To: Design team
Subject: Kick-off, mobile gait rehabilitation trainer

Physiotherapists teach stroke patients to walk on real floors. Today two people hold the patient, and both hurt their backs. We want a battery-driven trainer that travels with the walking patient, holds the pelvis and catches a fall, with one therapist in charge.

**Patient**
- Up to 120 kg: 1,200 N when the knees give way.
- Hips 260 to 480 mm wide; holding height adjustable by hand over at least 200 mm.
- Gets in from a wheelchair without stepping over anything. At least 450 mm free width for the feet.
- The pelvis can move at least 100 mm forwards, backwards and to each side against a resistance that can be chosen in steps. It can also be held rigid.
- A patient may lean on a hand support with 400 N, and a therapist may pull a control with 150 N.
- Our existing pelvic belt is kept. It has three 6 mm cords on each side, 64 mm apart.

**Travel**
- 3 km/h on level clinic floors, with thresholds up to 10 mm. Two hours of walking per charge.
- Stops within 0.5 m if power fails or it hits something.
- One person can push it away with a flat battery.

**Size and surroundings**
- Doors 1,100 mm wide and 2,000 mm high; parking bay 1,400 mm long; mass under 100 kg.
- Wiped with disinfectant every day. IEC 60601-1 applies.

**Making it**
- 80 a year. Manufacturing cost 6,500 euros; all tooling together 20,000 euros.
- We are a small metalworking shop. Our milling travel is 600 by 400 mm, we have no plastics presses, and one fitter builds each machine.

**Design reasoning**

## What a fall and a step ask for

Two cases size the structure: 1,200 N hanging from the belt cords, and 400 N on a hand support. A third sets the layout. The pelvis must move 100 mm each way at every height setting, yet the same frame must catch the fall.

## Around the patient, not over him

An overhead harness needs a beam above a tall patient's head, and that does not pass a 2,000 mm door. I choose a U-shaped frame, open at the rear, which holds the pelvis from the front. Its highest point, the handset's loop, is at about 1,510 mm with the columns fully up.

Two rails 720 mm apart carry a column each. A strut joins them at the front, under the batteries. The rails are 110 x 25 x 2.5 mm steel tube. They lie 26 mm above the floor and rise 87 mm at each end to clear the castors. A straight rail at castor height is simpler to weld but lifts the column feet by 87 mm. At the lowest setting the lean lever then shrinks from 640 to 553 mm, and 10 degrees gives 96 mm of movement instead of 111.

## Letting the pelvis move

Crossed slides at pelvis height would need four long guides in reach of fingers and disinfectant. Leaning columns do the same with one spring in each foot. The top frame hinges on the side tubes, so it stays level when the columns lean sideways. Fore and aft it tilts with them, which I accept.

Each foot is a coil of 15 mm wire on a 30 mm radius, wound shut with 500 N of initial tension. Five turns are free. One coil bends at about 475 N m per radian, so the pair gives 950. An acetal sleeve around the coil slides to six heights and stiffens the pair to an estimated 1,590.

A stepped acetal cone locks each column in its housing. A spring pushes it in and a Bowden wire lifts it, so a broken wire locks the column. One lever works both cones, for 0, 5 or 10 degrees. At 150 N on its ball, the 10 mm rod sees 150 x 79 / 98 = 121 MPa, and C45 yields at about 340.

## Catching 120 kg on two bars

Each arm slides on two cross bars 68 mm apart, and the cords pull 286 mm behind the rear one. With the whole patient on one arm, the rear bar carries 1,200 x (286 + 68) / 68 = 6,250 N. With that arm at its innermost place and the bar's ends taken as free, the moment is 6,250 x 212 x 460 / 672 = 907 N m, or 342 MPa in a 30 mm solid bar. Shared between both arms it is still 250 MPa. Mild steel yields at 235, so the bars are tempered 42CrMo4. The 48 mm knuckles that hold them are 7075-T6. The bars' tensile strength of 1,000 MPa is 2.9 times the worst stress, and IEC 60601-1 asks for at least 2.5. Bars of 25 mm would save 2.5 kg, but at 591 MPa they reach only 1.7.

The arms are 18 mm aluminium plate, about 500 mm long, which fits our milling travel. Their gap runs from 230 to 536 mm.

Height is held by a 7 mm index pin in each column, with 13 holes 20 mm apart. A clamp alone would rely on how hard someone turns it. One pin under all 1,200 N shears at 31 MPa and bends at 1,200 x 5.5 / 33.7 = 196 MPa. The wing screw only takes out play, and a 100 N gas spring in each column helps to lift the top frame.

The patient leans on short PVC grips, which lie on the side tubes over the columns and end 50 mm from their axes. Handrails that loop back beside him are easier to reach. But 400 N at the back of such a loop, 449 mm from the axis, makes 180 N m, and the initial tension of both coils holds only 2 x 500 x 0.03 = 30 shut. Soft, freed columns would tip to their 10 degree stop.

## Grip on an uneven floor

Four castors carry the machine, and two driven wheels steer it by their speed difference. Wheels fixed rigidly beside four castors would leave the floor in a hollow deeper than their tyres are pressed flat. Each drive therefore swings on a front pin and is pressed down by a spring. The tyre stands 5 mm flat, which at 45 N/mm is 225 N.

- **Torque.** A 100 W motor at 3,300 rpm through a 40:1 worm gives 8 N m at about 82 rpm after the worm's losses, or 73 N per wheel. The frame with a hanging patient needs about 200 x 9.81 x 0.02 = 39 N in all.
- **Threshold.** A 95 mm castor needs 0.78 of its load to climb 10 mm. The driven wheels take 450 N of the frame's 785 N, so at most 335 N can rest on the front castors, and that asks for 261 N. Grip at 0.6 gives 270 N, and peak torque gives more.
- **Stopping.** The worm does not lock itself. A spring-applied 0.5 N m brake on each motor gives 20 N m at the wheel. But braking unloads the wheel, as its drive's pin lies 113 mm ahead and 70 mm up, so grip limits both wheels to 270 / (1 + 0.6 x 70 / 113) = 197 N, and 200 kg at 0.97 m/s stops in 94 J / 197 N = 0.48 m.
- **Shaft.** The wheel's load acts 53 mm outside the 6203 bearing and puts 25 MPa on the 17 mm shaft.

A latch clamp holds each drive down. Opened, it lets a lift spring raise the wheel for pushing.

## Processes for 80 a year

The tooling budget decides the skins. An injection mould for the 670 mm hood would use it up, so hood, drive covers and console are vacuum-formed ABS over male tools. That asks for open shells, rounded corners and separately drilled holes. The bumper cap is small, and one shape serves all four corners, 320 a year, so it earns a mould at an outside moulder, once the rear caps' new width is settled. The handset shells are sintered nylon and need no tool.

Rails are sawn, drilled in jigs, welded and powder coated. Columns and side tubes are polished 304, which stands wiping, though chlorine can pit it. Drive plates and arms are milled 6061-T6, and most sliding parts are turned acetal.

Castors, gearmotors, wheels, latch clamps, bellows, gas springs, index plungers, cam cleats and the stop button are bought.

## Leads through the rails

Two 12 V, 12 Ah batteries sit low at the front. Power, bus and front bumper leads run inside the rails and rise through grommets into the hood; each rear bumper's lead goes to the drive on its side. Each drive has its own board and four plugs on its cover. A closed loop through the four bumper switches, the stop button and the handset's plug holds the power relay closed and both brakes open. Any break stops the machine.

## One fitter, in order

The chassis is welded first, then takes bumpers and castors. Feet and drives are built on the bench. A drive hangs on one pin and one latch, so it comes off for service once its plugs are undone. The top frame is lowered into both columns as a unit; whether one fitter can do that without a hoist, at an estimated 25 kg, is to be tried. Batteries, hood and handset follow. The hood lifts off after two knobs are loosened, and the leads of its switch and charge socket are then unplugged.

## Check against the brief

- **Fall, 1,200 N:** cross bars 342 MPa at worst, index pin 196 MPa in bending; the whole path is to be tested.
- **Hips 260 to 480 mm:** met, 230 to 536.
- **Height 200 mm:** met, 240. Both pins must be drawn and both columns moved together.
- **Movement 100 mm, steps, rigid:** rigid is met with a lock, to about 3 mm of play each way. For patients up to 60 kg the softest of six steps allows 111 mm at the lowest height, but 100 mm takes 950 x 0.156 / 0.64 = 230 N at the hips, and initial tension adds to that. That they can push so hard isn't shown; a softer step has to be worked out. The reach at the stiffer steps is to be tested. The choice of steps is not met for heavy patients: by the weights on the housings, one of 120 kg is left with the stiffest step alone. More steps for them have to be worked out.
- **Hand support 400 N:** met for the side tube's strength, 7 MPa where 304 yields at 210; the lean is to be tested. At a grip's front end the load makes 400 x 0.05 = 20 N m, and the top frame's own overhang adds an estimated 38. Initial tension, the top's weight and the load hold 0.03 x (1,000 + 250 + 400) = 50 shut. The other 8 lean the softest step, in the way in which its coils are 14% softer, by 8 / (0.86 x 950 - 560) = 0.03 rad, about 2 degrees. The side tubes ahead of the grips are left bare, so as not to invite a hand: leaned on at their front ends, they still tip the frame to its stop. That stays open, and needs a guard that keeps hands off them.
- **Control pull 150 N:** met in the balance lever's rod, 121 MPa of 340. Its root weld, the latch levers and the pull knobs have yet to be calculated.
- **Entry and foot width 450 mm:** met, open rear; 526 mm with the rear castors' pedals turned inward.
- **Belt:** met, three cleats per side at 64 mm.
- **Speed 3 km/h:** met, about 3.5.
- **Thresholds 10 mm:** not met under load, to be tested empty. It cannot climb one with a patient hanging, nor with 400 N on grips over the columns, which puts half of it on the front castors: (335 + 200) x 0.78 = 417 N, against 270. Larger castors have to be worked out, and may cost foot width. Stronger wheel springs need weight moved back too: with the centre of mass an estimated 90 mm ahead of the columns, 785 x 392 / 683 = 450 N on the driven wheels, which is what they take now, just lifts the empty frame's rear castors.
- **Two hours:** to be tested; 288 Wh against an estimated 85 W.
- **Stop in 0.5 m:** not shown when power fails: 0.48 m by calculation leaves the relay and brakes 0.02 s to act. A lower drive pin has to be worked out, then tested. Not met for every hit. The bumper's 4 mm stroke does not prevent contact; it only stops the machine pushing on. Only the corners feel a hit, so a padded bar as wide as the wheels must join the front caps and work their switches. For reversing, the rear caps must reach out as far, 50 mm more than now. How a bar or a cap that is pushed at one end still slides far enough to let a switch go has to be worked out.
- **Pushing with a flat battery:** to be tested.
- **Doors and bay:** met, 950 mm wide, 1,510 high, 1,242 long.
- **Mass 100 kg:** estimated at 80 kg with today's castors and bumpers, to be weighed with the new ones.
- **Disinfectant, IEC 60601-1:** to be tested.
- **Cost:** not costed, neither the 6,500 euros a machine nor the 20,000 of tooling; both need quotes before release. Formed skins, sawn tube and bought drives serve it.

The main weak spot is the softest spring setting. With the columns fully up, a hanging patient tips them fore and aft with 1,200 N x 0.99 m = 1,190 N m per radian against the springs' 950, and the top frame's own weight adds about 200. They stay upright only while initial tension and load press the coils shut, so heavy patients need the stiffest step, and this is tested first. That step can be forgotten, so white figures, stencilled on each foot's housing beside its slot, give the weight that every step holds upright with the columns fully up: 60, 65, 75, 80, 100 and 120 kg. A coil can be 14% softer one way than another, so the stiffest step holds (0.86 x 1,590 - 200) / (0.99 x 9.81) = 120 kg, with nothing to spare, and falls short at the full 1,200 N, with 1,367 against 1,390. A stiffer top step must be designed. The spring rates are estimates, and the test must bear these weights out before they are stencilled. A heavier patient tips the frame to its 10 degree stop, where (1,390 - 0.86 x 950) x 0.175 = 100 N m press the two cones against the housings' mouths, 130 mm above the coils' middle, with 385 N each. A fall onto that stop has to be tested, and so has whether light patients can move the softest step.

The model that follows does not have the larger castors, the bumper's bar, the wider rear caps, the lower drive pins, the new spring steps and the side tubes' guards yet. They hold up its release: the castors because the rails are built around them, the softer step because light patients need it, and the rest for people's safety.

design.py (build123d, millimetres) builds the pieces and their assembly, and ends with product, the parts list, where each made piece names the folder of its shop programs. Its other words: bodies: what moves as one, the first standing still; joins: how the copies of a body hold; joints: a tree, each at 0 in the pose drawn; loops: pins that close a linkage; couples: gears, screws, belts and cables; followers: pushed along until they touch; rolls: how it runs on the floor; springs: their two ends; cables: drawn only; order: each copy with the way it comes from, and how far; show: about six seconds of the product at work; along: threaded on before the wire is fixed; carries: the load of its use; yearly: how many are made in a year; spec: the ratings, loads, sizes and flows of such a product; drives: what moves each axis; tools: tool points with their payload. Part 1 of 5:

FILE: design.py
"""Mobile overground gait trainer. X forward, Y to the patient's left, Z up; the columns stand at x = 0."""

import functools
import math

from build123d import *


SIDES = (1, -1)  # left, right
PITCH = {2: 0.4, 3: 0.5, 4: 0.7, 5: 0.8, 6: 1, 8: 1.25, 10: 1.5, 12: 1.75, 16: 2}  # ISO 261 coarse
CLEAR = {2: 2.4, 3: 3.4, 4: 4.5, 5: 5.5, 6: 6.6, 8: 9, 10: 11, 12: 13.5}  # ISO 273 medium
LEAD, DRAFT = 0.5, 0.6  # lead-in chamfer; degrees on moulded ribs
WELD_GAP, GLUE_GAP, PRESS = 0.2, 0.1, 0.08  # on the diameter
STRETCH, BARB = 0.025, 0.4  # share by which rubber is drawn over its seat; height of a snap bead in acetal
SEAM, GASKET_T = 0.5, 1  # room for the free side of a formed shell
LIMITER_D, LIMITER_L = 8, 3.5  # spacers take the screws' force past a shell

# Chassis
RAIL_Y = 360
RAIL_W, RAIL_H, RAIL_WALL, RAIL_R = 110, 25, 2.5, 3
RAIL_LOW, RISE, SLOPE = 26, 87, 45
SPAN_REAR, SPAN_FRONT = -318, 347
REAR_END, FRONT_END = 140, 145
DECK, SHELF = RAIL_LOW + RAIL_H, RAIL_LOW + RAIL_H + RISE  # top faces of the low span and of the raised ends
RUN, RAMP = RISE / math.tan(math.radians(SLOPE)), RISE / math.sin(math.radians(SLOPE))
REAR_KNEE, FRONT_KNEE = SPAN_REAR - RUN, SPAN_FRONT + RUN
INSERT_D, CASTOR_INSERT_D, INSERT_L = 16, 22, RAIL_H - RAIL_WALL
CASTOR_REAR, CASTOR_FRONT = -465, 517
LOOM_X, LOOM_IN, GROMMET_HOLE, GROMMET_BORE = -86, 22, 20, 15
STRUT_X, STRUT_W, STRUT_L = 492, 90, 2 * RAIL_Y - RAIL_W
PORT_X, PORT_Y, PORT_HOLE, PORT_BORE = 470, 318.5, 18, 14  # the loom rises from each rail straight into the hood

# Castors and bumpers
CASTOR_D, CASTOR_W, CASTOR_TYRE, CASTOR_TRAIL, CASTOR_STEM, STEM_L = 95, 74, 21, 35, 12, 15
CAP_D, CAP_LOW, CAP_RIM, CAP_TOP, CAP_WALL, CAP_BACK, CAP_LAND = 130, 112, 155, 159, 3, 6, 4
BUMP, BUMP_SIDE, BUMP_RIB, BUMP_SCREW, BUMP_SPRING_Z, BUMP_WASHER = 4, 3, 46.2, (22, 36), 124, (24, 1.6)
CARRIER_T, CARRIER_IN, CARRIER_NOSE, CARRIER_SCREW, CARRIER_WELL, CARRIER_WAY = 19.8, -24, 41, (-12, 30), 24, (16, 14)
BUMP_SEAT = BUMP_RIB - 0.1  # the rib's drafted face, at the spring
LOBE_R, LOBE_ANGLES, VEE_SPARE = 57.4, (19, 80), 1.5  # the cap's skirt lands on two lobes of the carrier, while its screws still have room in their vees
CARRIER_TOP = SHELF - RAIL_H / 2 + CARRIER_T / 2
SWITCH_AT, SWITCH_PITCH, SWITCH_T, SWITCH_HINGE, SWITCH_LEVER = (22, -13), 9.5, 6.4, (-8.6, 7.6), 16
SWITCH_FREE, SWITCH_HELD, SWITCH_LOWEST = 12.5, 1.4, 0.5  # slopes of its lever; it switches at 5 degrees
SWITCH_SET, SWITCH_WEB, SWITCH_WELL, NUT_PLATE = 3, 6, 5.4, (15, 4.4, 1.6)  # it is set in slots, from below, with the cap on

# Front housing
HOOD_X, HOOD_LEAN, HOOD_WALL, HOOD_SKIRT = 440, 8, 3, 26
HOOD_FOOT, HOOD_SHOULDER, HOOD_CROWN, HOOD_CORNER, HOOD_DRAFT = 336, (311, 186), 199, 14, 3
HOOD_BELLY, HOOD_BELLY_R, HOOD_BELLY_Z, HOOD_EDGE = 142, 760, 32, 12
HOOD_KNOB_Y, HOOD_KNOB_DOWN, HOOD_BOSS_D, HOOD_BOSS_L = 263, 11, 12, 14
MAIN_SWITCH, CHARGE_SOCKET = (-205, 125, 20.2), (-150, 135, 16.2)  # across, above the shelf, hole
BATTERY, BATTERY_X, BATTERY_TAB = (98, 151, 95), 508, (33, 14)  # both tabs stand at one short end
TRAY_T, TRAY_R, TRAY_LIP, TRAY_LIP_Y, TRAY_ENDS, TRAY_WING = 2, 2, 16, 120, (-289, 188), (-52, 12)
STRAP_W, STRAP_SCREW, STRAP_END, STRAP_X, STRAP_GAP = 24, 172, 186, BATTERY_X, 3.5  # it runs between the tabs, 17 clear of them
STRAP_PAD, FUSE_HOLDER = (20, 5, 90), (20, 30, 24)  # the foam that lines it: width, thickness, way down each side
MAIN_BOARD, MAIN_HOLES, MAIN_AT, BOARD_T, STANDOFF = (60, 96), (50, 86), (488, -239), 1.6, 8
MAIN_PLUGS = {"battery": (11, 42), "charger": (22.5, 27), "switch": (23, 15), "left power": (-25.5, 11), "right power": (-25.5, -2), "left bus": (-18, -16), "right bus": (-18, -26),
              "left bumper": (-11, -41), "right bumper": (1, -41)}  # on the board

# Drives
AXLE_X, WHEEL_D, WHEEL_W, WHEEL_Y, RIM_D = -201, 230, 50, 450, 162
SQUASH = 5  # the wheel spring presses the tyre so far flat: at 2 bar and 45 N a mm that is 225 N of wheel load
AXLE_Z = WHEEL_D / 2 - SQUASH
WHEEL_PCD, WHEEL_TURN, SPOKE_TURN, WHEEL_SEAT, WHEEL_FACE = 48, 73, 80, 8, 20
PLATE_Y, PLATE_T, PLATE_REAR, PLATE_LOW, PLATE_EDGE = 388, 20, -262, 58, 2
PLATE_HEEL = PLATE_LOW + 4  # the underside rises toward the rear, so that the drive can follow the floor down
PLATE_TOP, PLATE_CREST, PLATE_SHOULDER, PLATE_KNEE = 288, (-194, 281), (-126, 246), (-100, 120)
GRIP_WELL = ((-252, 272), (-203, 266), (-155, 249), (-155, 214), (-205, 220), (-252, 206))
GRIP_DEPTH = 17
COVER_Y, COVER_WALL, COVER_FRONT_WALL, COVER_TOP, COVER_CREST, COVER_SHOULDER, COVER_KNEE_Z = 306, 3, 3.2, 279, (-218, 273), (-174, 262), 117
COVER_SCREW_Y, COVER_SCREW_Z = 376, (84, 199, 267)
# Connectors to IEC 61076-2: the coupling's thread, the panel's thread and its pitch, flange, insert, the keys' angles, the plug's diameter and length.
A_CODED, L_CODED, T_CODED, SMALL = (12, 16, 1.5, 20, 8.4, (90,), 14.5, 38), (12, 16, 1.5, 20, 8.4, (20, 160), 17, 43), (12, 16, 1.5, 20, 8.4, (45, 270), 17, 43), (8, 10, 0.75, 13, 5.4, (90,), 10, 26)
PLUG_Y, SOCKET_TAIL = 370, 12
SOCKETS = {"top": (227, A_CODED), "bumper": (205, SMALL), "power": (182, L_CODED), "bus": (156, A_CODED)}  # height on the drive cover, kind
PIVOT_X, PIVOT_Z, PIVOT_D, FORK_W, FORK_SLOT, FORK_R, FORK_FLOOR = -88, 70, 10, 34, 22.2, 12, -15
POST_T, POST_W, POST_Z, POST_SCREW_Z = 10, 64, (68, 273), (100, 140)
GEAR_HALF, GEAR_BOLT, WORM_X, MOTOR_D, MOTOR_FOOT, MOTOR_L, RATIO = 29, 22, 25, 57, 40, 70, 40
BRAKE_D, BRAKE_L, BRAKE_DISC, BRAKE_HUB, MOTOR_TAIL = 46, 25, (36, 4), (10.5, 8), 6
SHAFT_D, BEARING_D, BEARING_W, PILOT = 17, 40, 12, 3  # bearing 6203
HUB_Y, HUB_L, HUB_FLANGE, HUB_SPIGOT, KEY_W, KEY_L, KEYWAY = 425, 45, 64, 26, 5, 25, 10.8  # key DIN 6885
LIFT_X, LIFT_D, LIFT_L = -160, 14, 75
# The latch pulls on a slide, which presses the drive down through the wheel spring: 150 N and 2.8 N a mm. With the rear castors on a threshold of 10 mm the wheel keeps 170 N.
SLIDE_X, SLIDE_Y, SLIDE_T, SLIDE_RIB, SLIDE_TRAVEL = -239, 9, 5, 14, (-5, 10)  # its shaft, its flange, the height of its rib, its way in the plate
SLIDE_SHAFT, SLIDE_LINER, WHEEL_SPRING, WHEEL_SPRING_Z, SPRING_POCKET = (8, 140), (10, 6), (14, 2), 72, (20, 17, 3)
DRIVE_BOARD, DRIVE_HOLES, DRIVE_BOARD_AT, DRIVE_SPACER = (58, 88), (48, 78), (355, 215), 5
DRIVE_PLUGS = {"top": (10.5, 39), "bus": (-10, 39), "power": (0, -38), "bumper": (24, 26), "motor": (0, 3.5), "encoder": (-24, 23), "brake": (24, 14)}  # on the board
BRIDGE_AT, HEAT_PAD = (9, -12), (40, 20, 5.5)  # the half bridges, and the pad that leads their heat into the post
LATCH_X, LATCH_Y, LATCH_Z, LATCH_HOLES, LATCH_BASE, LATCH_OPEN = PLATE_REAR - SEAM - SLIDE_T, 382, 168, (36, 32), (50, 46), 115
LATCH_PIVOT, LATCH_TRUNNION, LATCH_HOOK, LATCH_GRIP, LATCH_WIRE = (-21, -27), (-16, -3), (-16, -96), (-51, -22, 65), 5
CATCH_SCREW, CATCH_T, HOOK_T, CATCH_MOUTH = 17, 6, 5, 235

# Spring feet
FOOT_T, FOOT_X, FOOT_W, FOOT_SCREW_X, FOOT_SCREW_Y = 6, (-68, 84), 106, (-52, 68), 36
HOUSING_D, HOUSING_BORE, HOUSING_TOP = 100, 96, 290
HOUSING_TUBE = 94  # the tube's own bore, before it is bored out for the sleeve and the lock cone
FOOT_TOP = DECK + FOOT_T
BASE_T, BASE_PCD = 12, 78
# Each coil is wound shut, with 500 N of initial tension. It carries the patient turn on turn, as a post, and leans only by opening on one side, which takes 30 mm times all that presses it shut.
COIL_WIRE, COIL_R, COIL_PITCH, COIL_TURNS, COIL_LOW, LEAN = 15, 30, 15.05, 8, 100, 10  # its ends' middles lie at COIL_LOW and COIL_TOP
COIL_D = 74.4  # its outside is ground true on a threaded mandrel
COIL_TOP = COIL_LOW + COIL_TURNS * COIL_PITCH
LEAN_Z = (COIL_LOW + COIL_TOP) / 2
STUB_NECK, STUB_ROOT, STUB_CREST, STUB_THREAD, STOP_PIN = 44, 44.4, 52, (-4, 28), (6, 30, 36)  # a turn and a half at each end is screwed onto a stub, up to a pin: diameter, length, reach
LOCK_SEAT, PLUG_SPIGOT, PLUG_COLLAR = 244, 40, 6
KNOB_Z, KNOB_X, KNOB_D, KNOB_NECK, KNOB_SLOT, KNOB_PULL = 183, 85, 22, 12, 6.5, 5
SLEEVE_Z, SLEEVE_FLAT, KNOB_WELL, KNOB_BORE, KNOB_PIN = (-64, 10), 47, 23, 8.5, 40
LEVELS = (0, -8, -16, -24, -32, -50)  # the sleeve's six heights: 1590, 1400, 1190, 1100, 1020 and 950 N m a radian, within 14% by the way of lean. At the stiffest, 5 degrees put 330 MPa on the wire
SLEEVE_PLAY = (0.2, 0.3)  # on the coil and in the housing
LOCK_CAP_D, LOCK_CAP_T, LOCK_TOP = 104, 10, 338
LOCK_D, LOCK_NECK, LOCK_LIFT = 95.2, 49.2, 34
LOCK_STEPS = ((LOCK_D, 284, 84, 278), (84, 276.5, 82, 275.5), (73, 266, 71, 265))  # each land and its lower end, then the tip of its taper
BELLOWS_D, BELLOWS_FOLDS, BELLOWS_PITCH, BELLOWS_CREST, BELLOWS_LOW = 145, 5, 16.5, 309, 216
RING_D, RING_T, RING_Z, RING_LUG, LOCK_SPRING_D, LOCK_SPRING_WIRE = 52, 11, 415, 31, 44, 2.6
WIRE_R, ANCHOR_R, WIRE_TURN, BRACKET_T, BRACKET_W, BRACKET_TOP, BRACKET_REACH = 45, 42, 45, 3, 16, 522, 54

# Columns
LOWER_D, LOWER_BORE, LOWER_LOW, LOWER_TOP = 38, 34, LOCK_SEAT + PLUG_COLLAR, 754
RING_MARKS, RING_MARK_STEP, RING_MARK_TOP = 11, 20, 668
COLLAR_D, COLLAR_Z, COLLAR_RIB, WING_Z, COLLAR_SCREW_Z = 54, (688, 760), 33, 726, 696
UPPER_D, UPPER_BORE, UPPER_LOW, TOP_Z, HEIGHT_UP = 30, 24, 585, 1000, 45
SOCKET_D, SOCKET_Z, SOCKET_SPIGOT = 36, 968, 20
TICKS, TICK_STEP, TICK_TOP, TICK_DEEP = 10, 20, 950, (0.5, 0.2)
SLIDE_BUSH_L, BUSH_FLANGE, BUSH_SEAT = 20, 3, 34.5  # the tubes are bored for their bushes
SHOE_W, SHOE_H, SHOE_T, SHOE_RELIEF, BEAD_Z = 20, 20, 2, 4, (8, 12)
SHOE_WINDOW = (SHOE_W + 0.2, SHOE_H + 0.2)
GAS_D, GAS_ROD, GAS_L, GAS_END, GAS_SEAT = 22, 10, 380, (8, 10), (8.2, 12, 14)  # the plain pin on each end; the hole for it, its depth and its mouth
PIN_Z, PIN_TURN, PIN_SEAT, PIN_FACE, PIN_THREAD, PIN_D, PIN_PULL, PIN_KNOB = 744, 35, 26, 16, (10, 1, 7), 7, 7, (25, 20)  # the index pin that carries the patient, ahead of the wing screw
PIN_HOLES, PIN_HOLE_D = range(-2, 11), 7.5  # in the upper tube, a tick apart, counted from the one that the pin is in
ADJUSTER_L, ADJUSTER_OUT, ADJUSTER_NUT = 16, 6, 3  # a Bowden adjuster's thread, how much of it stands out of the plate, its lock nut: it goes 3 in and 7 out
GUIDE_X, GUIDE_L, GUIDE_D, GUIDE_Z, GUIDE_WIRE, GUIDE_EYE = 83, 60, 15, 699, 1.5, (16, 9, 320)  # its eye: how far past the guide, radius, angle

# Top frame
SIDE_D, SIDE_BORE, SIDE_X, NOSE_L, GRIP_X, GRIP_T = 40, 34, (-50, 197), 8, 50, 3  # the grips reach so far ahead of the columns' axes and behind them
KNUCKLE_X, KNUCKLE_D, CROSS_X, CROSS_D, CROSS_END, CROSS_TAPPED = (199, 329), 48, (220, 288), 30, 368, 24
PLUG_L, KNUCKLE_BORE = 12, (32, 13)  # the ribbed shank of a black end plug, and the knuckle's bore for one
JOURNAL_D, JOURNAL_X, KEEPER_BORE, KEEPER_L = 25, 30, 16, 16
KEEPER_X, KEEPER_END = JOURNAL_X + KEEPER_L / 2, JOURNAL_X + KEEPER_L
LUG_X, LUG_T, LUG_W, LUG_DROP, CLIP_X = 209, 12, 36, 68, (250, 274)
ARM_Y, ARM_T, ARM_EDGE = 215, 18, 3
ARM_TIP, ARM_BACK, ARM_CREST, ARM_BROW, ARM_NOSE = (-170, 128, 73), (-50, 131), (164, 119), (240, 74), (334, 2)
ARM_LOW, ARM_HEEL, ARM_THROAT, ARM_BELLY = -33, 207, (106, 61), (-27, 69)
GUIDE_FLANGE, GUIDE_BODY, GUIDE_OUT, GUIDE_PCD = 55, 37, 50, 46
CLEAT_X, CLEAT_STEP, CLEAT_Z, CLEAT_HOLES, CLEAT_T = -66, 64, 113, 34, 16
FAIRLEAD_L, FAIRLEAD_Z, FAIRLEAD_T, FAIRLEAD_LUG = 196, (-40, 11), 6, 12

# Console, from the rear cross bar
CONSOLE_W, CONSOLE_WALL, CONSOLE_REAR, CONSOLE_LOW, CONSOLE_HIGH, CONSOLE_RAKE, CONSOLE_DRAFT = 184, 3, -36, -41, 64, 3, 3
CONSOLE_BROW, CONSOLE_NOSE = (84, 64), (264, 8)
CHEEK_Y, CHEEK_T, CHEEK_FRONT, CHEEK_SCREWS, FLOOR_T = 56, 12, 180, (-18, 105, 172), 3
LEVER_X, LEVER_L, LEVER_REST, LEVER_SWING, LEVER_BALL, GATE, GATE_X = 127.5, 110, -13, 60, 32, (76, 12), 143.5
QUADRANT_T, QUADRANT_R, DETENT_R, CRANK_R, STOP_R = 13.8, 35, 29, 36, 19
DETENTS = ((0, 5.5), (38, 7), (LEVER_SWING, 7))  # angle and seat: locked, where the lock springs hold the lever anyway, 5 and 10 degrees of lean
DETENT_OUT, DETENT_STROKE, STOP_SEAT, CRANK_ANGLE, EYE_D, EYE_T, EYE_L = 0.5, 3.5, 5.97, 190, 11, 3, 17
QUADRANT_Y = CHEEK_T / 2 - CHEEK_Y + 1 + QUADRANT_T / 2
WIRE_Y, CONSOLE_LOOM = (-17, -31), (34, 15)
STOP_X, STOP_Y = 208, 18
SIDE_BLOCK, SIDE_BLOCK_AT = (40, 18, 22), (9, 10, GASKET_T)  # along the console, above its rim, and off the formed wall
PAD_W, PAD_Z, PAD_T, PAD_R, PAD_BOARD_T, PAD_SCREW_Z = 230, (-20, 92), 38, 20, 4, (0, 45)
TAPE, TAPE_Y = (25, 90, 2), 80
NECK_BLOCK, NECK_D, NECK_HEAD = (22, 22, 42), 12, (204, 78, 1287)
NECK_FOOT = (CONSOLE_REAR - SEAM + NECK_BLOCK[0] / 2, 102, 60)

# Handset, from the middle of the stop key
HANDSET_TURN, HANDSET_UP, HANDSET_OUT = 236, 84, 31
HANDSET = ((34.5, 82), (31.5, 0), (27, -40), (18, -68))
HANDSET_FRONT, HANDSET_BACK, HANDSET_WALL, HANDSET_BOARD_Z = 12, 14, 2, 4
WINDOW, WINDOW_Y, DISPLAY = (60, 47), 54, (56, 43, 3.5)
STOP_KEY_D, ARROW_R, ARROW_W, ARROW_ARC, SMALL_KEY = 19, 19, 8, 42, (15, 7)
SMALL_KEYS, HANDSET_SCREWS = ((-10.5, -31), (10.5, -31), (0, -43)), ((-25, 23), (25, 23), (-12, -57), (12, -57))
KEY_PIP = 2.3  # above the board, 0.2 clear of its switch
LOOP_R, LOOP_LEG, LOOP_WIRE, CORD_Z = 14, 7, 1.5, -7

UP, DOWN = (Align.CENTER, Align.CENTER, Align.MIN), (Align.CENTER, Align.CENTER, Align.MAX)
X, Y, Z = Vector(1, 0, 0), Vector(0, 1, 0), Vector(0, 0, 1)


class Via(tuple):
    """A point that an arc of an outline passes through."""


def outline(*corners):
    """A face through corners (x, y). A third number rounds that corner, or chamfers it if negative."""
    edges, sharp = [], [i for i, c in enumerate(corners) if not isinstance(c, Via)]
    for i, k in zip(sharp, sharp[1:] + [len(corners)]):
        points = [Vector(*corners[n % len(corners)][:2]) for n in range(i, k + 1)]
        edges.append(Edge.make_three_point_arc(*points) if len(points) == 3 else Edge.make_line(*points))
    face = Face(Wire(edges))
    for x, y, size in (c for c in corners if len(c) == 3 and c[2]):
        vertex = min(face.vertices(), key=lambda v: math.hypot(v.X - x, v.Y - y))
        face = face.fillet_2d(size, [vertex]) if size > 0 else face.chamfer_2d(-size, -size, [vertex])
    return face if face.normal_at().Z > 0 else -face


def half(*corners):
    """The half section (radius, z) of a round piece."""
    return Plane.XZ * outline(*corners)


def polar(r, angle, about=(0, 0)):
    return (about[0] + r * math.cos(math.radians(angle)), about[1] + r * math.sin(math.radians(angle)))


def at(point, z=Z, x=None):
    return Location(Plane(origin=point, z_dir=z, x_dir=x))


def boss(point, way, d, length, mode=Mode.ADD):
    with Locations(at(point, way)):
        Cylinder(d / 2, length, align=UP, mode=mode)


def block(x, y, z, mode=Mode.ADD):
    with Locations((sum(x) / 2, sum(y) / 2, sum(z) / 2)):
        Box(abs(x[1] - x[0]), abs(y[1] - y[0]), abs(z[1] - z[0]), mode=mode)


def hole(point, way, d, depth):
    boss(point, way, d, depth, Mode.SUBTRACT)


def drilled(point, way, d, depth):
    """A blind hole that ends in the drill's point."""
    hole(point, way, d, depth)
    with Locations(at(Vector(point) + way * depth, way)):
        Cone(d / 2, 0, 0.3 * d, align=UP, mode=Mode.SUBTRACT)


def tapped(point, way, m, depth):
    """A blind thread, with the tap drill's run-out under it."""
    hole(point, way, m, depth)
    hole(point, way, round(m - PITCH[m], 1), depth + 2 * PITCH[m])


def countersunk(point, way, m, depth):
    """A clearance hole for ISO 10642."""
    hole(point, way, CLEAR[m], depth)
    with Locations(at(point, way)):
        Cone(1.12 * m, CLEAR[m] / 2, 1.12 * m - CLEAR[m] / 2, align=UP, mode=Mode.SUBTRACT)


def tube(outer, bore, length, lead=0):
    with BuildPart() as piece:
        revolve(half((bore / 2, 0, -lead), (outer / 2, 0, -lead), (outer / 2, length, -lead), (bore / 2, length, -lead)), Axis.Z)
    return piece.part


def mirrored(left):
    with BuildPart() as right:
        add(left)
        mirror(about=Plane.XZ, mode=Mode.REPLACE)
    return right.part


# ---------------------------------------------------------------- chassis
MITRE = SLOPE / 2
LATCH_OUT = LATCH_Y - RAIL_Y
CATCH_X = LATCH_X + LATCH_HOOK[0] - 1
SPAN_INSERTS = [(x, s * FOOT_SCREW_Y) for x in FOOT_SCREW_X for s in SIDES] + [(CATCH_X, LATCH_OUT + s * CATCH_SCREW) for s in SIDES]
SPAN_INSERTS.append((PIVOT_X, PLATE_Y - RAIL_Y + (PLATE_T - FORK_SLOT) / 2 - 3))  # props the tube's wall under the fork's inner ear


def rail_tube(start, end, start_bevel, end_bevel, width=RAIL_W):
    """A length of the flat tube along X, cut at both ends."""
    with BuildPart() as rail:
        with BuildSketch(Plane.YZ.offset(start - RAIL_H)):
            RectangleRounded(width, RAIL_H, RAIL_R)
            RectangleRounded(width - 2 * RAIL_WALL, RAIL_H - 2 * RAIL_WALL, RAIL_R - RAIL_WALL, mode=Mode.SUBTRACT)
        extrude(amount=end - start + 2 * RAIL_H)
        split(bisect_by=Plane((start, 0, 0), z_dir=X.rotate(Axis.Y, start_bevel)), keep=Keep.TOP)
        split(bisect_by=Plane((end, 0, 0), z_dir=X.rotate(Axis.Y, end_bevel)), keep=Keep.BOTTOM)
    return rail.part


def insert_holes(x, y):
    hole((x, y, -RAIL_H / 2), Z, INSERT_D + WELD_GAP, RAIL_WALL)
    hole((x, y, RAIL_H / 2), -Z, CLEAR[8], RAIL_WALL)


@functools.cache
def make_left_span():
    with BuildPart() as span:
        add(rail_tube(SPAN_REAR, SPAN_FRONT, MITRE, -MITRE))
        for x, y in SPAN_INSERTS:
            insert_holes(x, y)
        hole((LOOM_X, -LOOM_IN, RAIL_H / 2), -Z, GROMMET_HOLE, RAIL_WALL)
    return span.part


def make_right_span():
    return mirrored(make_left_span())


def make_ramp():
    return rail_tube(0, RAMP, MITRE, MITRE)


def rail_end(length, castor):
    with BuildPart() as end:
        add(rail_tube(0, length, -MITRE, 0))
        hole((castor, 0, -RAIL_H / 2), Z, CASTOR_INSERT_D + WELD_GAP, RAIL_H)
        for s in SIDES:
            hole((length - CAP_BACK + CARRIER_SCREW[0], s * CARRIER_SCREW[1], -RAIL_H / 2), Z, CLEAR[5], RAIL_WALL)
    return end.part


def make_rear_end():
    return rail_end(REAR_END, REAR_KNEE - CASTOR_REAR)


@functools.cache
def make_left_front_end():
    with BuildPart() as end:
        add(rail_end(FRONT_END, CASTOR_FRONT - FRONT_KNEE))
        hole((PORT_X - FRONT_KNEE, PORT_Y - RAIL_Y, RAIL_H / 2), -Z, PORT_HOLE, RAIL_WALL)
    return end.part


def make_right_front_end():
    return mirrored(make_left_front_end())


HOOD_PLANE = Plane((HOOD_X, 0, SHELF), x_dir=Y, z_dir=X.rotate(Axis.Y, HOOD_LEAN))  # the outside of the hood's rear wall
STRUT_PLACE = Pos(STRUT_X, 0, SHELF - RAIL_H / 2) * Rot(0, 0, 90)
HOOD_BOSSES = [HOOD_PLANE.location * Pos(s * HOOD_KNOB_Y, -HOOD_KNOB_DOWN, HOOD_WALL) for s in SIDES]


def make_strut():
    with BuildPart() as strut:
        add(rail_tube(-STRUT_L / 2, STRUT_L / 2, 0, 0, STRUT_W))
        for s, place in zip(SIDES, HOOD_BOSSES):
            insert_holes(s * STRAP_SCREW, STRUT_X - STRAP_X)
            with Locations(STRUT_PLACE.inverse() * place):
                Cylinder((HOOD_BOSS_D + WELD_GAP) / 2, HOOD_BOSS_L, align=UP, mode=Mode.SUBTRACT)
    return strut.part


def make_insert():
    return tube(INSERT_D, 8, INSERT_L, LEAD)


def make_castor_insert():
    """Passes through both walls of the rail and is welded to both; the seams are dressed flush."""
    r = CASTOR_INSERT_D / 2
    with BuildPart() as insert:
        revolve(half((0, 0), (r, 0, -2), (r, RAIL_H, -0.3), (0, RAIL_H)), Axis.Z)
        tapped((0, 0, 0), Z, CASTOR_STEM, STEM_L + 3)
    return insert.part


def make_hood_boss():
    return tube(HOOD_BOSS_D, 5, HOOD_BOSS_L, LEAD)


def make_pivot_fork():
    high = PIVOT_Z - DECK
    with BuildPart() as fork:
        extrude(Plane.XZ * outline((-FORK_R, -high), (FORK_R, -high), (FORK_R, 0), Via((0, FORK_R)), (-FORK_R, 0)), amount=FORK_W / 2, both=True)
        block((-FORK_R, FORK_R), (-FORK_SLOT / 2, FORK_SLOT / 2), (FORK_FLOOR, FORK_R), Mode.SUBTRACT)
        hole((0, -FORK_W / 2, 0), Y, PIVOT_D, FORK_W)
    return fork.part


def make_catch_foot():
    with BuildPart() as foot:
        with BuildSketch():
            RectangleRounded(30, 2 * CATCH_SCREW + 30, 4)
        extrude(amount=CATCH_T)
        for s in SIDES:
            countersunk((0, s * CATCH_SCREW, CATCH_T), -Z, 8, CATCH_T)
    return foot.part


def make_catch_hook():
    """The latch clamp's U-bolt pulls on it."""
    bar = LATCH_Z + LATCH_HOOK[1] - DECK - CATCH_T
    with BuildPart() as hook:
        with BuildSketch():
            add(outline((12, 0), (12, bar + 10, 4), (-9, bar + 10, 5), (-9, bar - 4), (-4, bar - 4), (-4, 0)))
            with Locations(polar(6, CATCH_MOUTH, (1, bar))):
                SlotCenterToCenter(12, LATCH_WIRE + 0.2, rotation=CATCH_MOUTH, mode=Mode.SUBTRACT)
        extrude(amount=HOOK_T)
    return hook.part


# ---------------------------------------------------------------- castors (bought); z = 0 is the floor
def make_castor_stem():
    seat = SHELF - RAIL_H
    with BuildPart() as stem:
        revolve(half((0, seat - 40), (5, seat - 40), (5, seat - 37), (4, seat - 37), (4, seat - 4), (14, seat - 4), (14, seat), (CASTOR_STEM / 2, seat), (CASTOR_STEM / 2, seat + STEM_L, -1), (0, seat + STEM_L)), Axis.Z)
    return stem.part


def make_castor_body():
    top, r = SHELF - RAIL_H - 4.05, CASTOR_D / 2
    with BuildPart() as body:
        revolve(half((0, r), (13, r), (14, r + 40), (18, r + 48), (18, top, 1), (4.05, top), (4.05, top - 32.9), (5.05, top - 32.9), (5.05, top - 36), (0, top - 36)), Axis.Z)
        extrude(Plane.XZ * outline((0, r), (0, top - 6), (-16, top - 6), (-CASTOR_TRAIL, 2 * r - 6), (-CASTOR_TRAIL, r)), amount=13, both=True)
        revolve(half((0, top), (4.05, top), (4.05, top - 32.9), (5.05, top - 32.9), (5.05, top - 36), (0, top - 36)), Axis.Z, mode=Mode.SUBTRACT)
        hole((-CASTOR_TRAIL, -CASTOR_W / 2, r), Y, 8.1, CASTOR_W)
    return body.part


def make_castor_brake():
    r = CASTOR_D / 2
    with BuildPart() as brake:
        boss((-CASTOR_TRAIL, -14.9, r), Y, CASTOR_D - 6, 29.8)
        extrude(Plane.XY.offset(r + 1) * outline((-80, -27, 3), (-80, 27, 3), (-91, 24, 6), (-97, 0, 30), (-91, -24, 6)), amount=6)  # pedal
        block((-82, -70), (-14, 14), (r + 1, r + 7))
        extrude(Plane.XZ * outline((-70, r + 2), (-90, r + 2), (-74, r - 28, 3), (-58, r - 28)), amount=5, both=True)
        extrude(Plane.XZ * outline((20, r), (20, 3 * r), (-CASTOR_TRAIL, 3 * r), (-CASTOR_TRAIL, r)), amount=15, both=True, mode=Mode.SUBTRACT)
        hole((-CASTOR_TRAIL, -CASTOR_W / 2, r), Y, 8.1, CASTOR_W)
    return brake.part


def make_castor_wheels():
    out, inner, r = CASTOR_W / 2, CASTOR_W / 2 - CASTOR_TYRE, CASTOR_D / 2 - 6
    with BuildPart() as wheels:
        revolve(half((0, 0), (4, 0), (4, inner), (r, inner), (r, out, 1), (17, out + 1), (15, out), (0, out + 0.5)), Axis.Z)
        mirror(about=Plane.XY)
    return wheels.part


def make_castor_tyre():
    r = CASTOR_D / 2
    with BuildPart() as tyre:
        revolve(half((r - 6, 1), (r, 1, 3), (r, CASTOR_TYRE - 0.5, 4), (r - 6, CASTOR_TYRE - 0.5)), Axis.Z)
    return tyre.part


# ---------------------------------------------------------------- bumpers; +X points out of the rail's end, z = 0 is the floor
def cap_outside():
    return [(0, CAP_TOP), (CAP_LAND, CAP_TOP), Via((CAP_D / 4, CAP_TOP - 1)), (CAP_D / 2 - 1.5, CAP_RIM, 2.5), (CAP_D / 2, CAP_LOW)]


def cap_window():
    """The rail enters the cap here."""
    corners = [(s * (RAIL_W / 2 + BUMP_SIDE + gap), z) for s, gap, z in ((-1, 1, CAP_LOW), (1, 1, CAP_LOW), (1, 0.5, SHELF + 1), (-1, 0.5, SHELF + 1))]
    return Solid.extrude(Plane.YZ * outline(*corners), -X * (CAP_D / 2 + 8))


SWITCH = Pos(*SWITCH_AT, CARRIER_TOP) * Rot(0, 0, 90)  # its lever faces the rail
SWITCH_RIB = SWITCH_AT[0] - polar(SWITCH_LEVER, SWITCH_HELD, SWITCH_HINGE)[1] - 0.18
SWITCH_TIP = SWITCH_AT[1] + SWITCH_HINGE[0] + SWITCH_LEVER
SWITCH_SCREWS = [(SWITCH_AT[0], SWITCH_AT[1] + s * SWITCH_PITCH / 2) for s in SIDES]
BUMP_RECESSES = [(BUMP_SCREW[0] - BUMP / 2, s * BUMP_SCREW[1]) for s in SIDES]


def make_bumper_cap():
    """At rest its finger holds the switch closed; a push from ahead or from the side lets the switch go."""
    r, w, foot, low = CAP_D / 2, CAP_WALL, CARRIER_TOP + 0.1, CAP_LOW + 5
    with BuildPart() as room:
        revolve(half((0, CAP_LOW), (r - w, CAP_LOW), (r - w - 1.4, CAP_RIM - w, 1), Via((r / 2, CAP_TOP - w - 1)), (CAP_LAND, CAP_TOP - w), (0, CAP_TOP - w)), Axis.Z)
        for x, y, z in (((BUMP_RIB, BUMP_RIB + 2), (-14, 14), low), ((BUMP_RIB + 1, r), (-1, 1), low), ((SWITCH_RIB - 2, SWITCH_RIB), (SWITCH_TIP - 6, SWITCH_TIP + 6), foot + 1)):  # the spring's seat and the finger
            extrude(Plane.XY.offset(z) * outline((x[0], y[0]), (x[1], y[0]), (x[1], y[1]), (x[0], y[1])), amount=CAP_TOP - z, taper=-DRAFT, mode=Mode.SUBTRACT)
        with Locations(*[(BUMP_SCREW[0], s * BUMP_SCREW[1], foot) for s in SIDES]):
            Cone(5.8, 6.1, CAP_TOP - foot, align=UP, mode=Mode.SUBTRACT)
    with BuildPart() as cap:
        revolve(half((0, CAP_LOW), *cap_outside()), Axis.Z)
        add(room.part, mode=Mode.SUBTRACT)
        add(cap_window(), mode=Mode.SUBTRACT)
        for s in SIDES:
            hole((BUMP_SCREW[0], s * BUMP_SCREW[1], foot), Z, 6, 10)
            with Locations((BUMP_SCREW[0], s * BUMP_SCREW[1], foot + 10)):
                Cone(2.8, 2.6, CAP_RIM - foot - 11, align=UP, mode=Mode.SUBTRACT)
    return cap.part


def make_bumper_carrier():
    plug, low = RAIL_W / 2 - RAIL_WALL - 1, CARRIER_TOP - CARRIER_T
    r, back = 3.1, BUMP_SCREW[0] - BUMP - 3.02 - VEE_SPARE
    apex = BUMP_SCREW[0] + 3.02 * math.hypot(BUMP, BUMP_SIDE) / BUMP_SIDE + 0.05
    wide = (apex - back) * BUMP_SIDE / BUMP
    front, rear = (polar(LOBE_R, angle) for angle in LOBE_ANGLES)
    side = [(CARRIER_IN, plug, -2), (CAP_BACK - 7, plug), Via((CAP_BACK - 3.5, plug - 3.5)), (CAP_BACK, plug), (CAP_BACK, rear[1]), rear, Via(polar(LOBE_R, sum(LOBE_ANGLES) / 2)), (*front, 1), (CARRIER_NOSE, front[1], 3.5)]
    with BuildPart() as carrier:
        extrude(Plane.XY.offset(low) * outline(*side, *[type(c)((c[0], -c[1], *c[2:])) for c in reversed(side)]), amount=CARRIER_T)
        for x, y in BUMP_RECESSES:  # the spring centres the cap's screws in two vees, whose flanks turn a push from the side inward
            extrude(Plane.XY.offset(low) * outline((apex, y, r), (back, y + wide, r), (back, y - wide, r)), amount=CARRIER_T, mode=Mode.SUBTRACT)
            hole((x, y, low), Z, *BUMP_WASHER)
        with BuildSketch(Plane.XY.offset(CARRIER_TOP)):  # way for the switch's lead
            SlotCenterPoint((CARRIER_IN, 0), CARRIER_WAY, 8)
        extrude(amount=-6, mode=Mode.SUBTRACT)
        drilled((CARRIER_NOSE, 0, BUMP_SPRING_Z), -X, 8.5, CARRIER_NOSE - CARRIER_WELL)
        for s in SIDES:
            hole((CARRIER_SCREW[0], s * CARRIER_SCREW[1], low), Z, 5, CARRIER_T)
        for width, deep in ((CLEAR[2], CARRIER_T), (SWITCH_WELL, CARRIER_T - SWITCH_WEB)):
            with BuildSketch(Plane.XY.offset(low)):
                with Locations(*SWITCH_SCREWS):
                    SlotCenterToCenter(SWITCH_SET, width)
            extrude(amount=deep, mode=Mode.SUBTRACT)
    return carrier.part


def make_bumper_spring():
    return tube(8, 6.4, BUMP_SEAT - CARRIER_WELL)


def make_switch_case():
    """Subminiature microswitch, bought; its lever lies at +Y."""
    with BuildPart() as case:
        block((-9.9, 9.9), (-2.9, 7.3), (0, SWITCH_T))
        chamfer(case.edges().filter_by(Axis.Z), 0.4)
        for s in SIDES:
            hole((s * SWITCH_PITCH / 2, 0, 0), Z, 2.35, SWITCH_T)
        block((-3.95, -1.05), (4.5, 7.3), (2.15, 4.25), Mode.SUBTRACT)  # the plunger's guide
        hole((*SWITCH_HINGE, 1.3), Z, 1.3, 3.8)
        with BuildSketch(Plane((0, 2.2, SWITCH_T - 1.2))):  # joint of case and cover
            Rectangle(19.8, 10.2)
            Rectangle(19.4, 9.8, mode=Mode.SUBTRACT)
        extrude(amount=0.15, mode=Mode.SUBTRACT)
    return case.part


def make_switch_lever():
    """At rest, with the plunger under it."""
    under = SWITCH_HINGE[1] + (-2.5 - SWITCH_HINGE[0]) * math.tan(math.radians(SWITCH_FREE))
    with BuildPart() as lever:
        boss((*SWITCH_HINGE, 1.4), Z, 1.2, 3.6)
        with Locations(Location((*SWITCH_HINGE, SWITCH_T / 2), (0, 0, SWITCH_FREE))):
            Box(SWITCH_LEVER, 0.3, 3.6, align=(Align.MIN, Align.CENTER, Align.CENTER))
        boss((-2.5, 6.3, SWITCH_T / 2), Y, 2, under - 6.4)
    return lever.part


def make_nut_plate():
    with BuildPart() as plate:
        Box(*NUT_PLATE, align=UP)
        for s in SIDES:
            hole((s * SWITCH_PITCH / 2, 0, 0), Z, 2, NUT_PLATE[2])
    return plate.part


def make_switch_terminals():
    with BuildPart() as tabs:
        for x in (-8, 0.8, 8):
            block((x - 0.25, x + 0.25), (-9.3, -2.9), (1.6, 4.8))
        hole((-9, -7.1, SWITCH_T / 2), X, 1.6, 18)
    return tabs.part


# ---------------------------------------------------------------- front housing; origin at the foot of the rear wall
HOOD_REAR = Plane((0, 0, 0), x_dir=Y, z_dir=HOOD_PLANE.z_dir)
HOOD_CENTRE = Vector(HOOD_BELLY - HOOD_BELLY_R, 0, HOOD_BELLY_Z)


@functools.cache
def hood_body(inset, below=40):
    """The hood's outside, or what lies inset within it, run on below the shelf."""
    (y, z), flare = HOOD_SHOULDER, (HOOD_FOOT - HOOD_SHOULDER[0]) / HOOD_SHOULDER[1]
    side = 0.9 * inset  # the sheet draws thinner at the ends
    foot, corner = HOOD_FOOT + 3 * below * flare - side, HOOD_CORNER + 6 - inset
    with BuildPart() as body:
        extrude(Plane.YZ.offset(-10) * outline((foot, -3 * below), (y - side, z - inset, corner), Via((0, HOOD_CROWN - inset)), (side - y, z - inset, corner), (-foot, -3 * below)), amount=HOOD_BELLY + 20, taper=HOOD_DRAFT)
        with Locations(Location(HOOD_CENTRE)):
            Sphere(HOOD_BELLY_R - inset, rotation=(0, 0, 180), mode=Mode.INTERSECT)
        belly = body.faces().filter_by(GeomType.SPHERE)[0]
        fillet([e for e in belly.edges() if e.center().Z > -2 * below], HOOD_EDGE - inset)
        split(bisect_by=Plane.XY.offset(-below), keep=Keep.TOP)
    return body.part


def hood_port(port):
    """The place of a panel part on the hood's belly, z outward."""
    way = Vector(math.sqrt(HOOD_BELLY_R**2 - port[0] ** 2 - (port[1] - HOOD_BELLY_Z) ** 2), port[0], port[1] - HOOD_BELLY_Z)
    return Plane(HOOD_CENTRE + way, z_dir=way)


def make_hood():
    with BuildPart() as hood:
        add(hood_body(0))
        add(hood_body(HOOD_WALL), mode=Mode.SUBTRACT)
        split(bisect_by=HOOD_REAR.offset(HOOD_WALL), keep=Keep.TOP)
        split(bisect_by=Plane.XY.offset(SEAM), keep=Keep.TOP)
        for port in (MAIN_SWITCH, CHARGE_SOCKET):
            hole(hood_port(port).origin, -hood_port(port).z_dir, port[2], 2 * HOOD_WALL)
    return hood.part


def make_hood_wall():
    """Flat, in the plane of the rear wall."""
    rim = HOOD_REAR.to_local_coords((hood_body(0) & Face.make_rect(4 * HOOD_FOOT, 4 * HOOD_CROWN, HOOD_REAR.offset(HOOD_WALL))).faces()[0])
    high = rim.bounding_box().max.Y
    y, z = HOOD_SHOULDER[0] - 2, high - (HOOD_CROWN - HOOD_SHOULDER[1])
    skirt = STRUT_L / 2 - 2
    side = [(skirt, -HOOD_SKIRT, 3), (skirt, SEAM, 2), (HOOD_FOOT - 0.7, SEAM), (y, z, HOOD_CORNER + 4)]
    with BuildPart() as wall:
        extrude(outline(*side, Via((0, high)), *[(-c[0], *c[1:]) for c in reversed(side)]), amount=HOOD_WALL)
        with BuildSketch():
            with Locations(*[(s * HOOD_KNOB_Y, -HOOD_KNOB_DOWN - HOOD_SKIRT / 2) for s in SIDES]):
                SlotCenterToCenter(HOOD_SKIRT, CLEAR[5], rotation=90)
        extrude(amount=HOOD_WALL, mode=Mode.SUBTRACT)
    return wall.part


def grid(size, about=(0, 0)):
    return [(about[0] + i * size[0] / 2, about[1] + k * size[1] / 2) for i in SIDES for k in SIDES]


TRAY_HALF = BATTERY[0] / 2 + TRAY_R  # to the inside of each lip
TRAY_FLAT = TRAY_HALF - TRAY_R


def tray_outline(lip):
    """The tray's floor, with the lips laid out flat to that reach. The wing at -Y reaches 7 past each standoff."""
    (a, b), (rear, front), relief = TRAY_ENDS, TRAY_WING, TRAY_FLAT - 2
    return outline((rear, a, 4), (front, a, 4), (front, a + 65), (relief, -TRAY_LIP_Y - 45, 4), (relief, -TRAY_LIP_Y), (lip, -TRAY_LIP_Y), (lip, TRAY_LIP_Y), (relief, TRAY_LIP_Y),
                   (relief, TRAY_LIP_Y + 20, 4), (front, b, 4), (-relief, b, 4), (-relief, TRAY_LIP_Y), (-lip, TRAY_LIP_Y), (-lip, -TRAY_LIP_Y), (-relief, -TRAY_LIP_Y),
                   (-relief, -TRAY_LIP_Y - 45), (rear, -TRAY_LIP_Y - 60, 4))


TRAY_HOLES = [((STRAP_X - BATTERY_X, s * STRAP_SCREW), CLEAR[8]) for s in SIDES] + [(p, 4.2) for p in grid(MAIN_HOLES, (MAIN_AT[0] - BATTERY_X, MAIN_AT[1]))]


def make_battery_tray():
    t, r = TRAY_T, TRAY_R
    with BuildPart() as tray:
        extrude(tray_outline(TRAY_FLAT), amount=t)
        for s in SIDES:
            lip = [(TRAY_FLAT, 0), Via(polar(r + t, -45, (TRAY_FLAT, r + t))), (TRAY_HALF + t, r + t), (TRAY_HALF + t, TRAY_LIP), (TRAY_HALF, TRAY_LIP), (TRAY_HALF, r + t), Via(polar(r, -45, (TRAY_FLAT, r + t))), (TRAY_FLAT, t)]
            extrude(Plane.XZ * outline(*[type(c)((s * c[0], c[1])) for c in lip]), amount=TRAY_LIP_Y, both=True)
        for (x, y), d in TRAY_HOLES:
            hole((x, y, 0), Z, d, t)
    return tray.part


STRAP_IN, STRAP_HIGH = BATTERY[1] + STRAP_GAP, BATTERY[2] + STRAP_GAP


def make_battery_strap():
    t, r, high = TRAY_T, TRAY_R, STRAP_HIGH
    under = [(STRAP_END, 0), (STRAP_IN, 0, r + t), (STRAP_IN, high, r)]
    over = [(STRAP_IN + t, high + t, r + t), (STRAP_IN + t, t, r), (STRAP_END, t)]
    flip = lambda side: [(-c[0], *c[1:]) for c in reversed(side)]
    with BuildPart() as strap:
        extrude(Plane.YZ * outline(*under, *flip(under), *flip(over), *over), amount=STRAP_W / 2, both=True)
        for s in SIDES:
            hole((0, s * STRAP_SCREW, 0), Z, CLEAR[8], t)
    return strap.part


def make_strap_pad():
    (w, t, down), y, z = STRAP_PAD, STRAP_IN, STRAP_HIGH
    side = [(y - t, z - t, 1), (y - t, z - down), (y, z - down), (y, z, TRAY_R)]
    with BuildPart() as pad:
        extrude(Plane.YZ * outline(*side, *[(-c[0], *c[1:]) for c in reversed(side)]), amount=w / 2, both=True)
    return pad.part


def make_battery():
    with BuildPart() as battery:
        Box(*BATTERY, align=UP)
        fillet(battery.edges().filter_by(Axis.Z) + battery.edges().group_by(Axis.Z)[-1], 2.5)
        for s in SIDES:
            with Locations((s * BATTERY_TAB[0], BATTERY_TAB[1] - BATTERY[1] / 2, BATTERY[2])):
                Box(6.3, 8, 5, align=UP)  # 6.3 mm tabs
    return battery.part


def make_soft_pad(size):
    with BuildPart() as pad:
        Box(*size, align=DOWN)
    return pad.part


def make_fuse_holder():
    """In-line holder for a blade fuse, with its cap."""
    w, d, h = FUSE_HOLDER
    with BuildPart() as holder:
        Box(w, d, h, align=UP)
        fillet(holder.edges().filter_by(Axis.Z) + holder.edges().group_by(Axis.Z)[-1], 3)
    return holder.part


def bare_board(size, holes):
    with BuildPart() as board:
        with BuildSketch():
            RectangleRounded(*size, 2)
            with Locations(*grid(holes)):
                Circle(1.6, mode=Mode.SUBTRACT)
        extrude(amount=BOARD_T)
    return board.part


def make_main_board():
    return bare_board(MAIN_BOARD, MAIN_HOLES)


def make_drive_board():
    return bare_board(DRIVE_BOARD, DRIVE_HOLES)


# ---------------------------------------------------------------- drives; plate, post and cover have y = 0 on the plate's inner face
COVER_DEEP = PLATE_Y - COVER_Y
FRONT_LEAN = (PLATE_KNEE[0] - PLATE_SHOULDER[0]) / (PLATE_SHOULDER[1] - PLATE_KNEE[1])
COVER_KNEE = (COVER_SHOULDER[0] + FRONT_LEAN * (COVER_SHOULDER[1] - COVER_KNEE_Z), COVER_KNEE_Z)
FRONT_DRAFT = (PLATE_KNEE[0] + FRONT_LEAN * (PLATE_KNEE[1] - COVER_KNEE_Z) - COVER_KNEE[0]) / COVER_DEEP
FRONT_WAY = Vector(1, -FRONT_DRAFT, FRONT_LEAN).normalized()
COVER_REAR, POST_X = PLATE_REAR + SEAM, PLATE_REAR + SEAM + COVER_WALL
LATCH_SCREWS = grid(LATCH_HOLES, (LATCH_Y - PLATE_Y, LATCH_Z))

RIB_LOW = LATCH_Z - SLIDE_RIB / 2
POCKET_TOP = RIB_LOW + SLIDE_RIB + SLIDE_TRAVEL[1]
LINER_Z = (WHEEL_SPRING_Z - SLIDE_LINER[1], POCKET_TOP)
SLIDE_SHAFT_Z = LINER_Z[0] - SLIDE_TRAVEL[1]
DRIVE_BOARD_SCREWS = grid(DRIVE_HOLES, (DRIVE_BOARD_AT[0] - PLATE_Y, DRIVE_BOARD_AT[1]))


def plug_seat(z):
    """Where a socket sits on the cover's slanted front."""
    return Vector(PLATE_KNEE[0] - FRONT_LEAN * (z - PLATE_KNEE[1]) + FRONT_DRAFT * (PLUG_Y - PLATE_Y), PLUG_Y - PLATE_Y, z)


def spring_pocket():
    """In the plate's inner face, and open to its rear edge. The two sides of that opening are the slide's stops"""
    (w, _, r), rear, sill = SPRING_POCKET, PLATE_REAR - 10, RIB_LOW + SLIDE_TRAVEL[0]
    return Plane.XZ * outline((SLIDE_X + w / 2, WHEEL_SPRING_Z, r), (SLIDE_X + w / 2, POCKET_TOP, r), (rear, POCKET_TOP, r), (rear, sill, r), (SLIDE_X - w / 2, sill), (SLIDE_X - w / 2, WHEEL_SPRING_Z, r))


@functools.cache
def make_left_drive_plate():
    nose, (a, b, c, d, e, f) = PIVOT_X + PIVOT_Z - PLATE_LOW, GRIP_WELL
    with BuildPart() as plate:
        extrude(Plane.XZ * outline((PLATE_REAR, PLATE_HEEL, 3), (nose, PLATE_LOW, 12), (nose, PIVOT_Z + 14, 12), (*PLATE_KNEE, 20), (*PLATE_SHOULDER, 22), Via(PLATE_CREST), (PLATE_REAR, PLATE_TOP, 3)), amount=-PLATE_T)
        extrude(Plane.XZ.offset(-PLATE_T) * outline((*a, 9), Via(b), (*c, 9), (*d, 9), Via(e), (*f, 9)), amount=GRIP_DEPTH, mode=Mode.SUBTRACT)
        fillet(plate.faces().sort_by(Axis.Y)[-1].edges(), PLATE_EDGE)
        hole((AXLE_X, 0, AXLE_Z), Y, BEARING_D, PILOT + BEARING_W + 0.2)  # the gearbox locates the shaft; this bearing floats
        hole((AXLE_X, 0, AXLE_Z), Y, BEARING_D - 5, PLATE_T)
        hole((PIVOT_X, 0, PIVOT_Z), Y, PIVOT_D + 2, PLATE_T)
        for x, z in grid((2 * GEAR_BOLT, 2 * GEAR_BOLT), (AXLE_X, AXLE_Z)):
            countersunk((x, PLATE_T, z), -Y, 6, PLATE_T)
        for z in POST_SCREW_Z:
            countersunk((POST_X + POST_T / 2, PLATE_T, z), -Y, 5, PLATE_T)
        extrude(spring_pocket(), amount=SPRING_POCKET[1], dir=Y, mode=Mode.SUBTRACT)
        drilled((SLIDE_X, SLIDE_Y, PLATE_LOW), Z, SLIDE_SHAFT[0] + 0.5, SLIDE_SHAFT_Z + SLIDE_SHAFT[1] + SLIDE_TRAVEL[1] + 0.5 - PLATE_LOW)
        drilled((SLIDE_X, SLIDE_Y, PLATE_LOW), Z, SLIDE_LINER[0], LINER_Z[1] + SLIDE_LINER[1] + 1 - PLATE_LOW)
        drilled((LIFT_X, PLATE_T / 2, PLATE_LOW), Z, LIFT_D + 1, LIFT_L)
    return plate.part


def make_right_drive_plate():
    return mirrored(make_left_drive_plate())


@functools.cache
def make_left_drive_post():
    """Takes the cover and the board"""
    with BuildPart() as post:
        block((POST_X, POST_X + POST_T), (-POST_W, 0), POST_Z)
        for z in POST_SCREW_Z:
            tapped((POST_X + POST_T / 2, 0, z), -Y, 5, 12)
        for z in COVER_SCREW_Z:
            hole((POST_X, COVER_SCREW_Y - PLATE_Y, z), X, 4, POST_T)
        for y, z in DRIVE_BOARD_SCREWS:
            hole((POST_X, y, z), X, 3, POST_T)
    return post.part


def make_right_drive_post():
    return mirrored(make_left_drive_post())


def cover_body(w, beyond=0):
    """The cover's outside (w = 0), or its room; run on beyond the rim."""
    front, rear, low = w and COVER_FRONT_WALL / FRONT_WAY.X, COVER_REAR + w, PLATE_LOW + w
    at_rim, at_face = ((PLATE_REAR, PLATE_TOP), PLATE_CREST, PLATE_SHOULDER, PLATE_KNEE), ((PLATE_REAR, COVER_TOP), COVER_CREST, COVER_SHOULDER, COVER_KNEE)
    sections = []
    for y, round_off in ((beyond, 22 + 15 * beyond / COVER_DEEP), (-COVER_DEEP, 7)):
        top, crest, shoulder, knee = (Vector(a) + (Vector(a) - Vector(b)) * y / COVER_DEEP for a, b in zip(at_rim, at_face))
        face = outline((rear, PLATE_HEEL + w, 4 - w), (knee.X - 8 - 0.88 * front, low, 4 - w), (knee.X - front, knee.Y), (shoulder.X - front + FRONT_LEAN * w, shoulder.Y - 0.75 * w, round_off - w), Via((crest.X, crest.Y - 1.1 * w)), (rear, top.Y - 1.04 * w, 4 - w))
        sections.append(Plane.XZ.offset(-y) * face)
    with BuildPart() as body:
        loft(sections, ruled=True)
        if w:
            split(bisect_by=Plane.XZ.offset(COVER_DEEP - w), keep=Keep.BOTTOM)
        else:
            fillet(body.edges().group_by(Axis.Y)[0], COVER_FRONT_WALL)
    return body.part


@functools.cache
def make_left_drive_cover():
    with BuildPart() as cover:
        add(cover_body(0))
        add(cover_body(COVER_WALL), mode=Mode.SUBTRACT)
        for z in COVER_SCREW_Z:
            countersunk((COVER_REAR, COVER_SCREW_Y - PLATE_Y, z), X, 4, COVER_WALL)
        for z, kind in SOCKETS.values():
            hole(plug_seat(z) + FRONT_WAY, -FRONT_WAY, kind[1] + 0.2, COVER_WALL + 2)
    return cover.part


def make_right_drive_cover():
    return mirrored(make_left_drive_cover())


# The gearmotor is bought. Its origin is the middle of the worm wheel.
SHAFT_SEAT = GEAR_HALF + PILOT
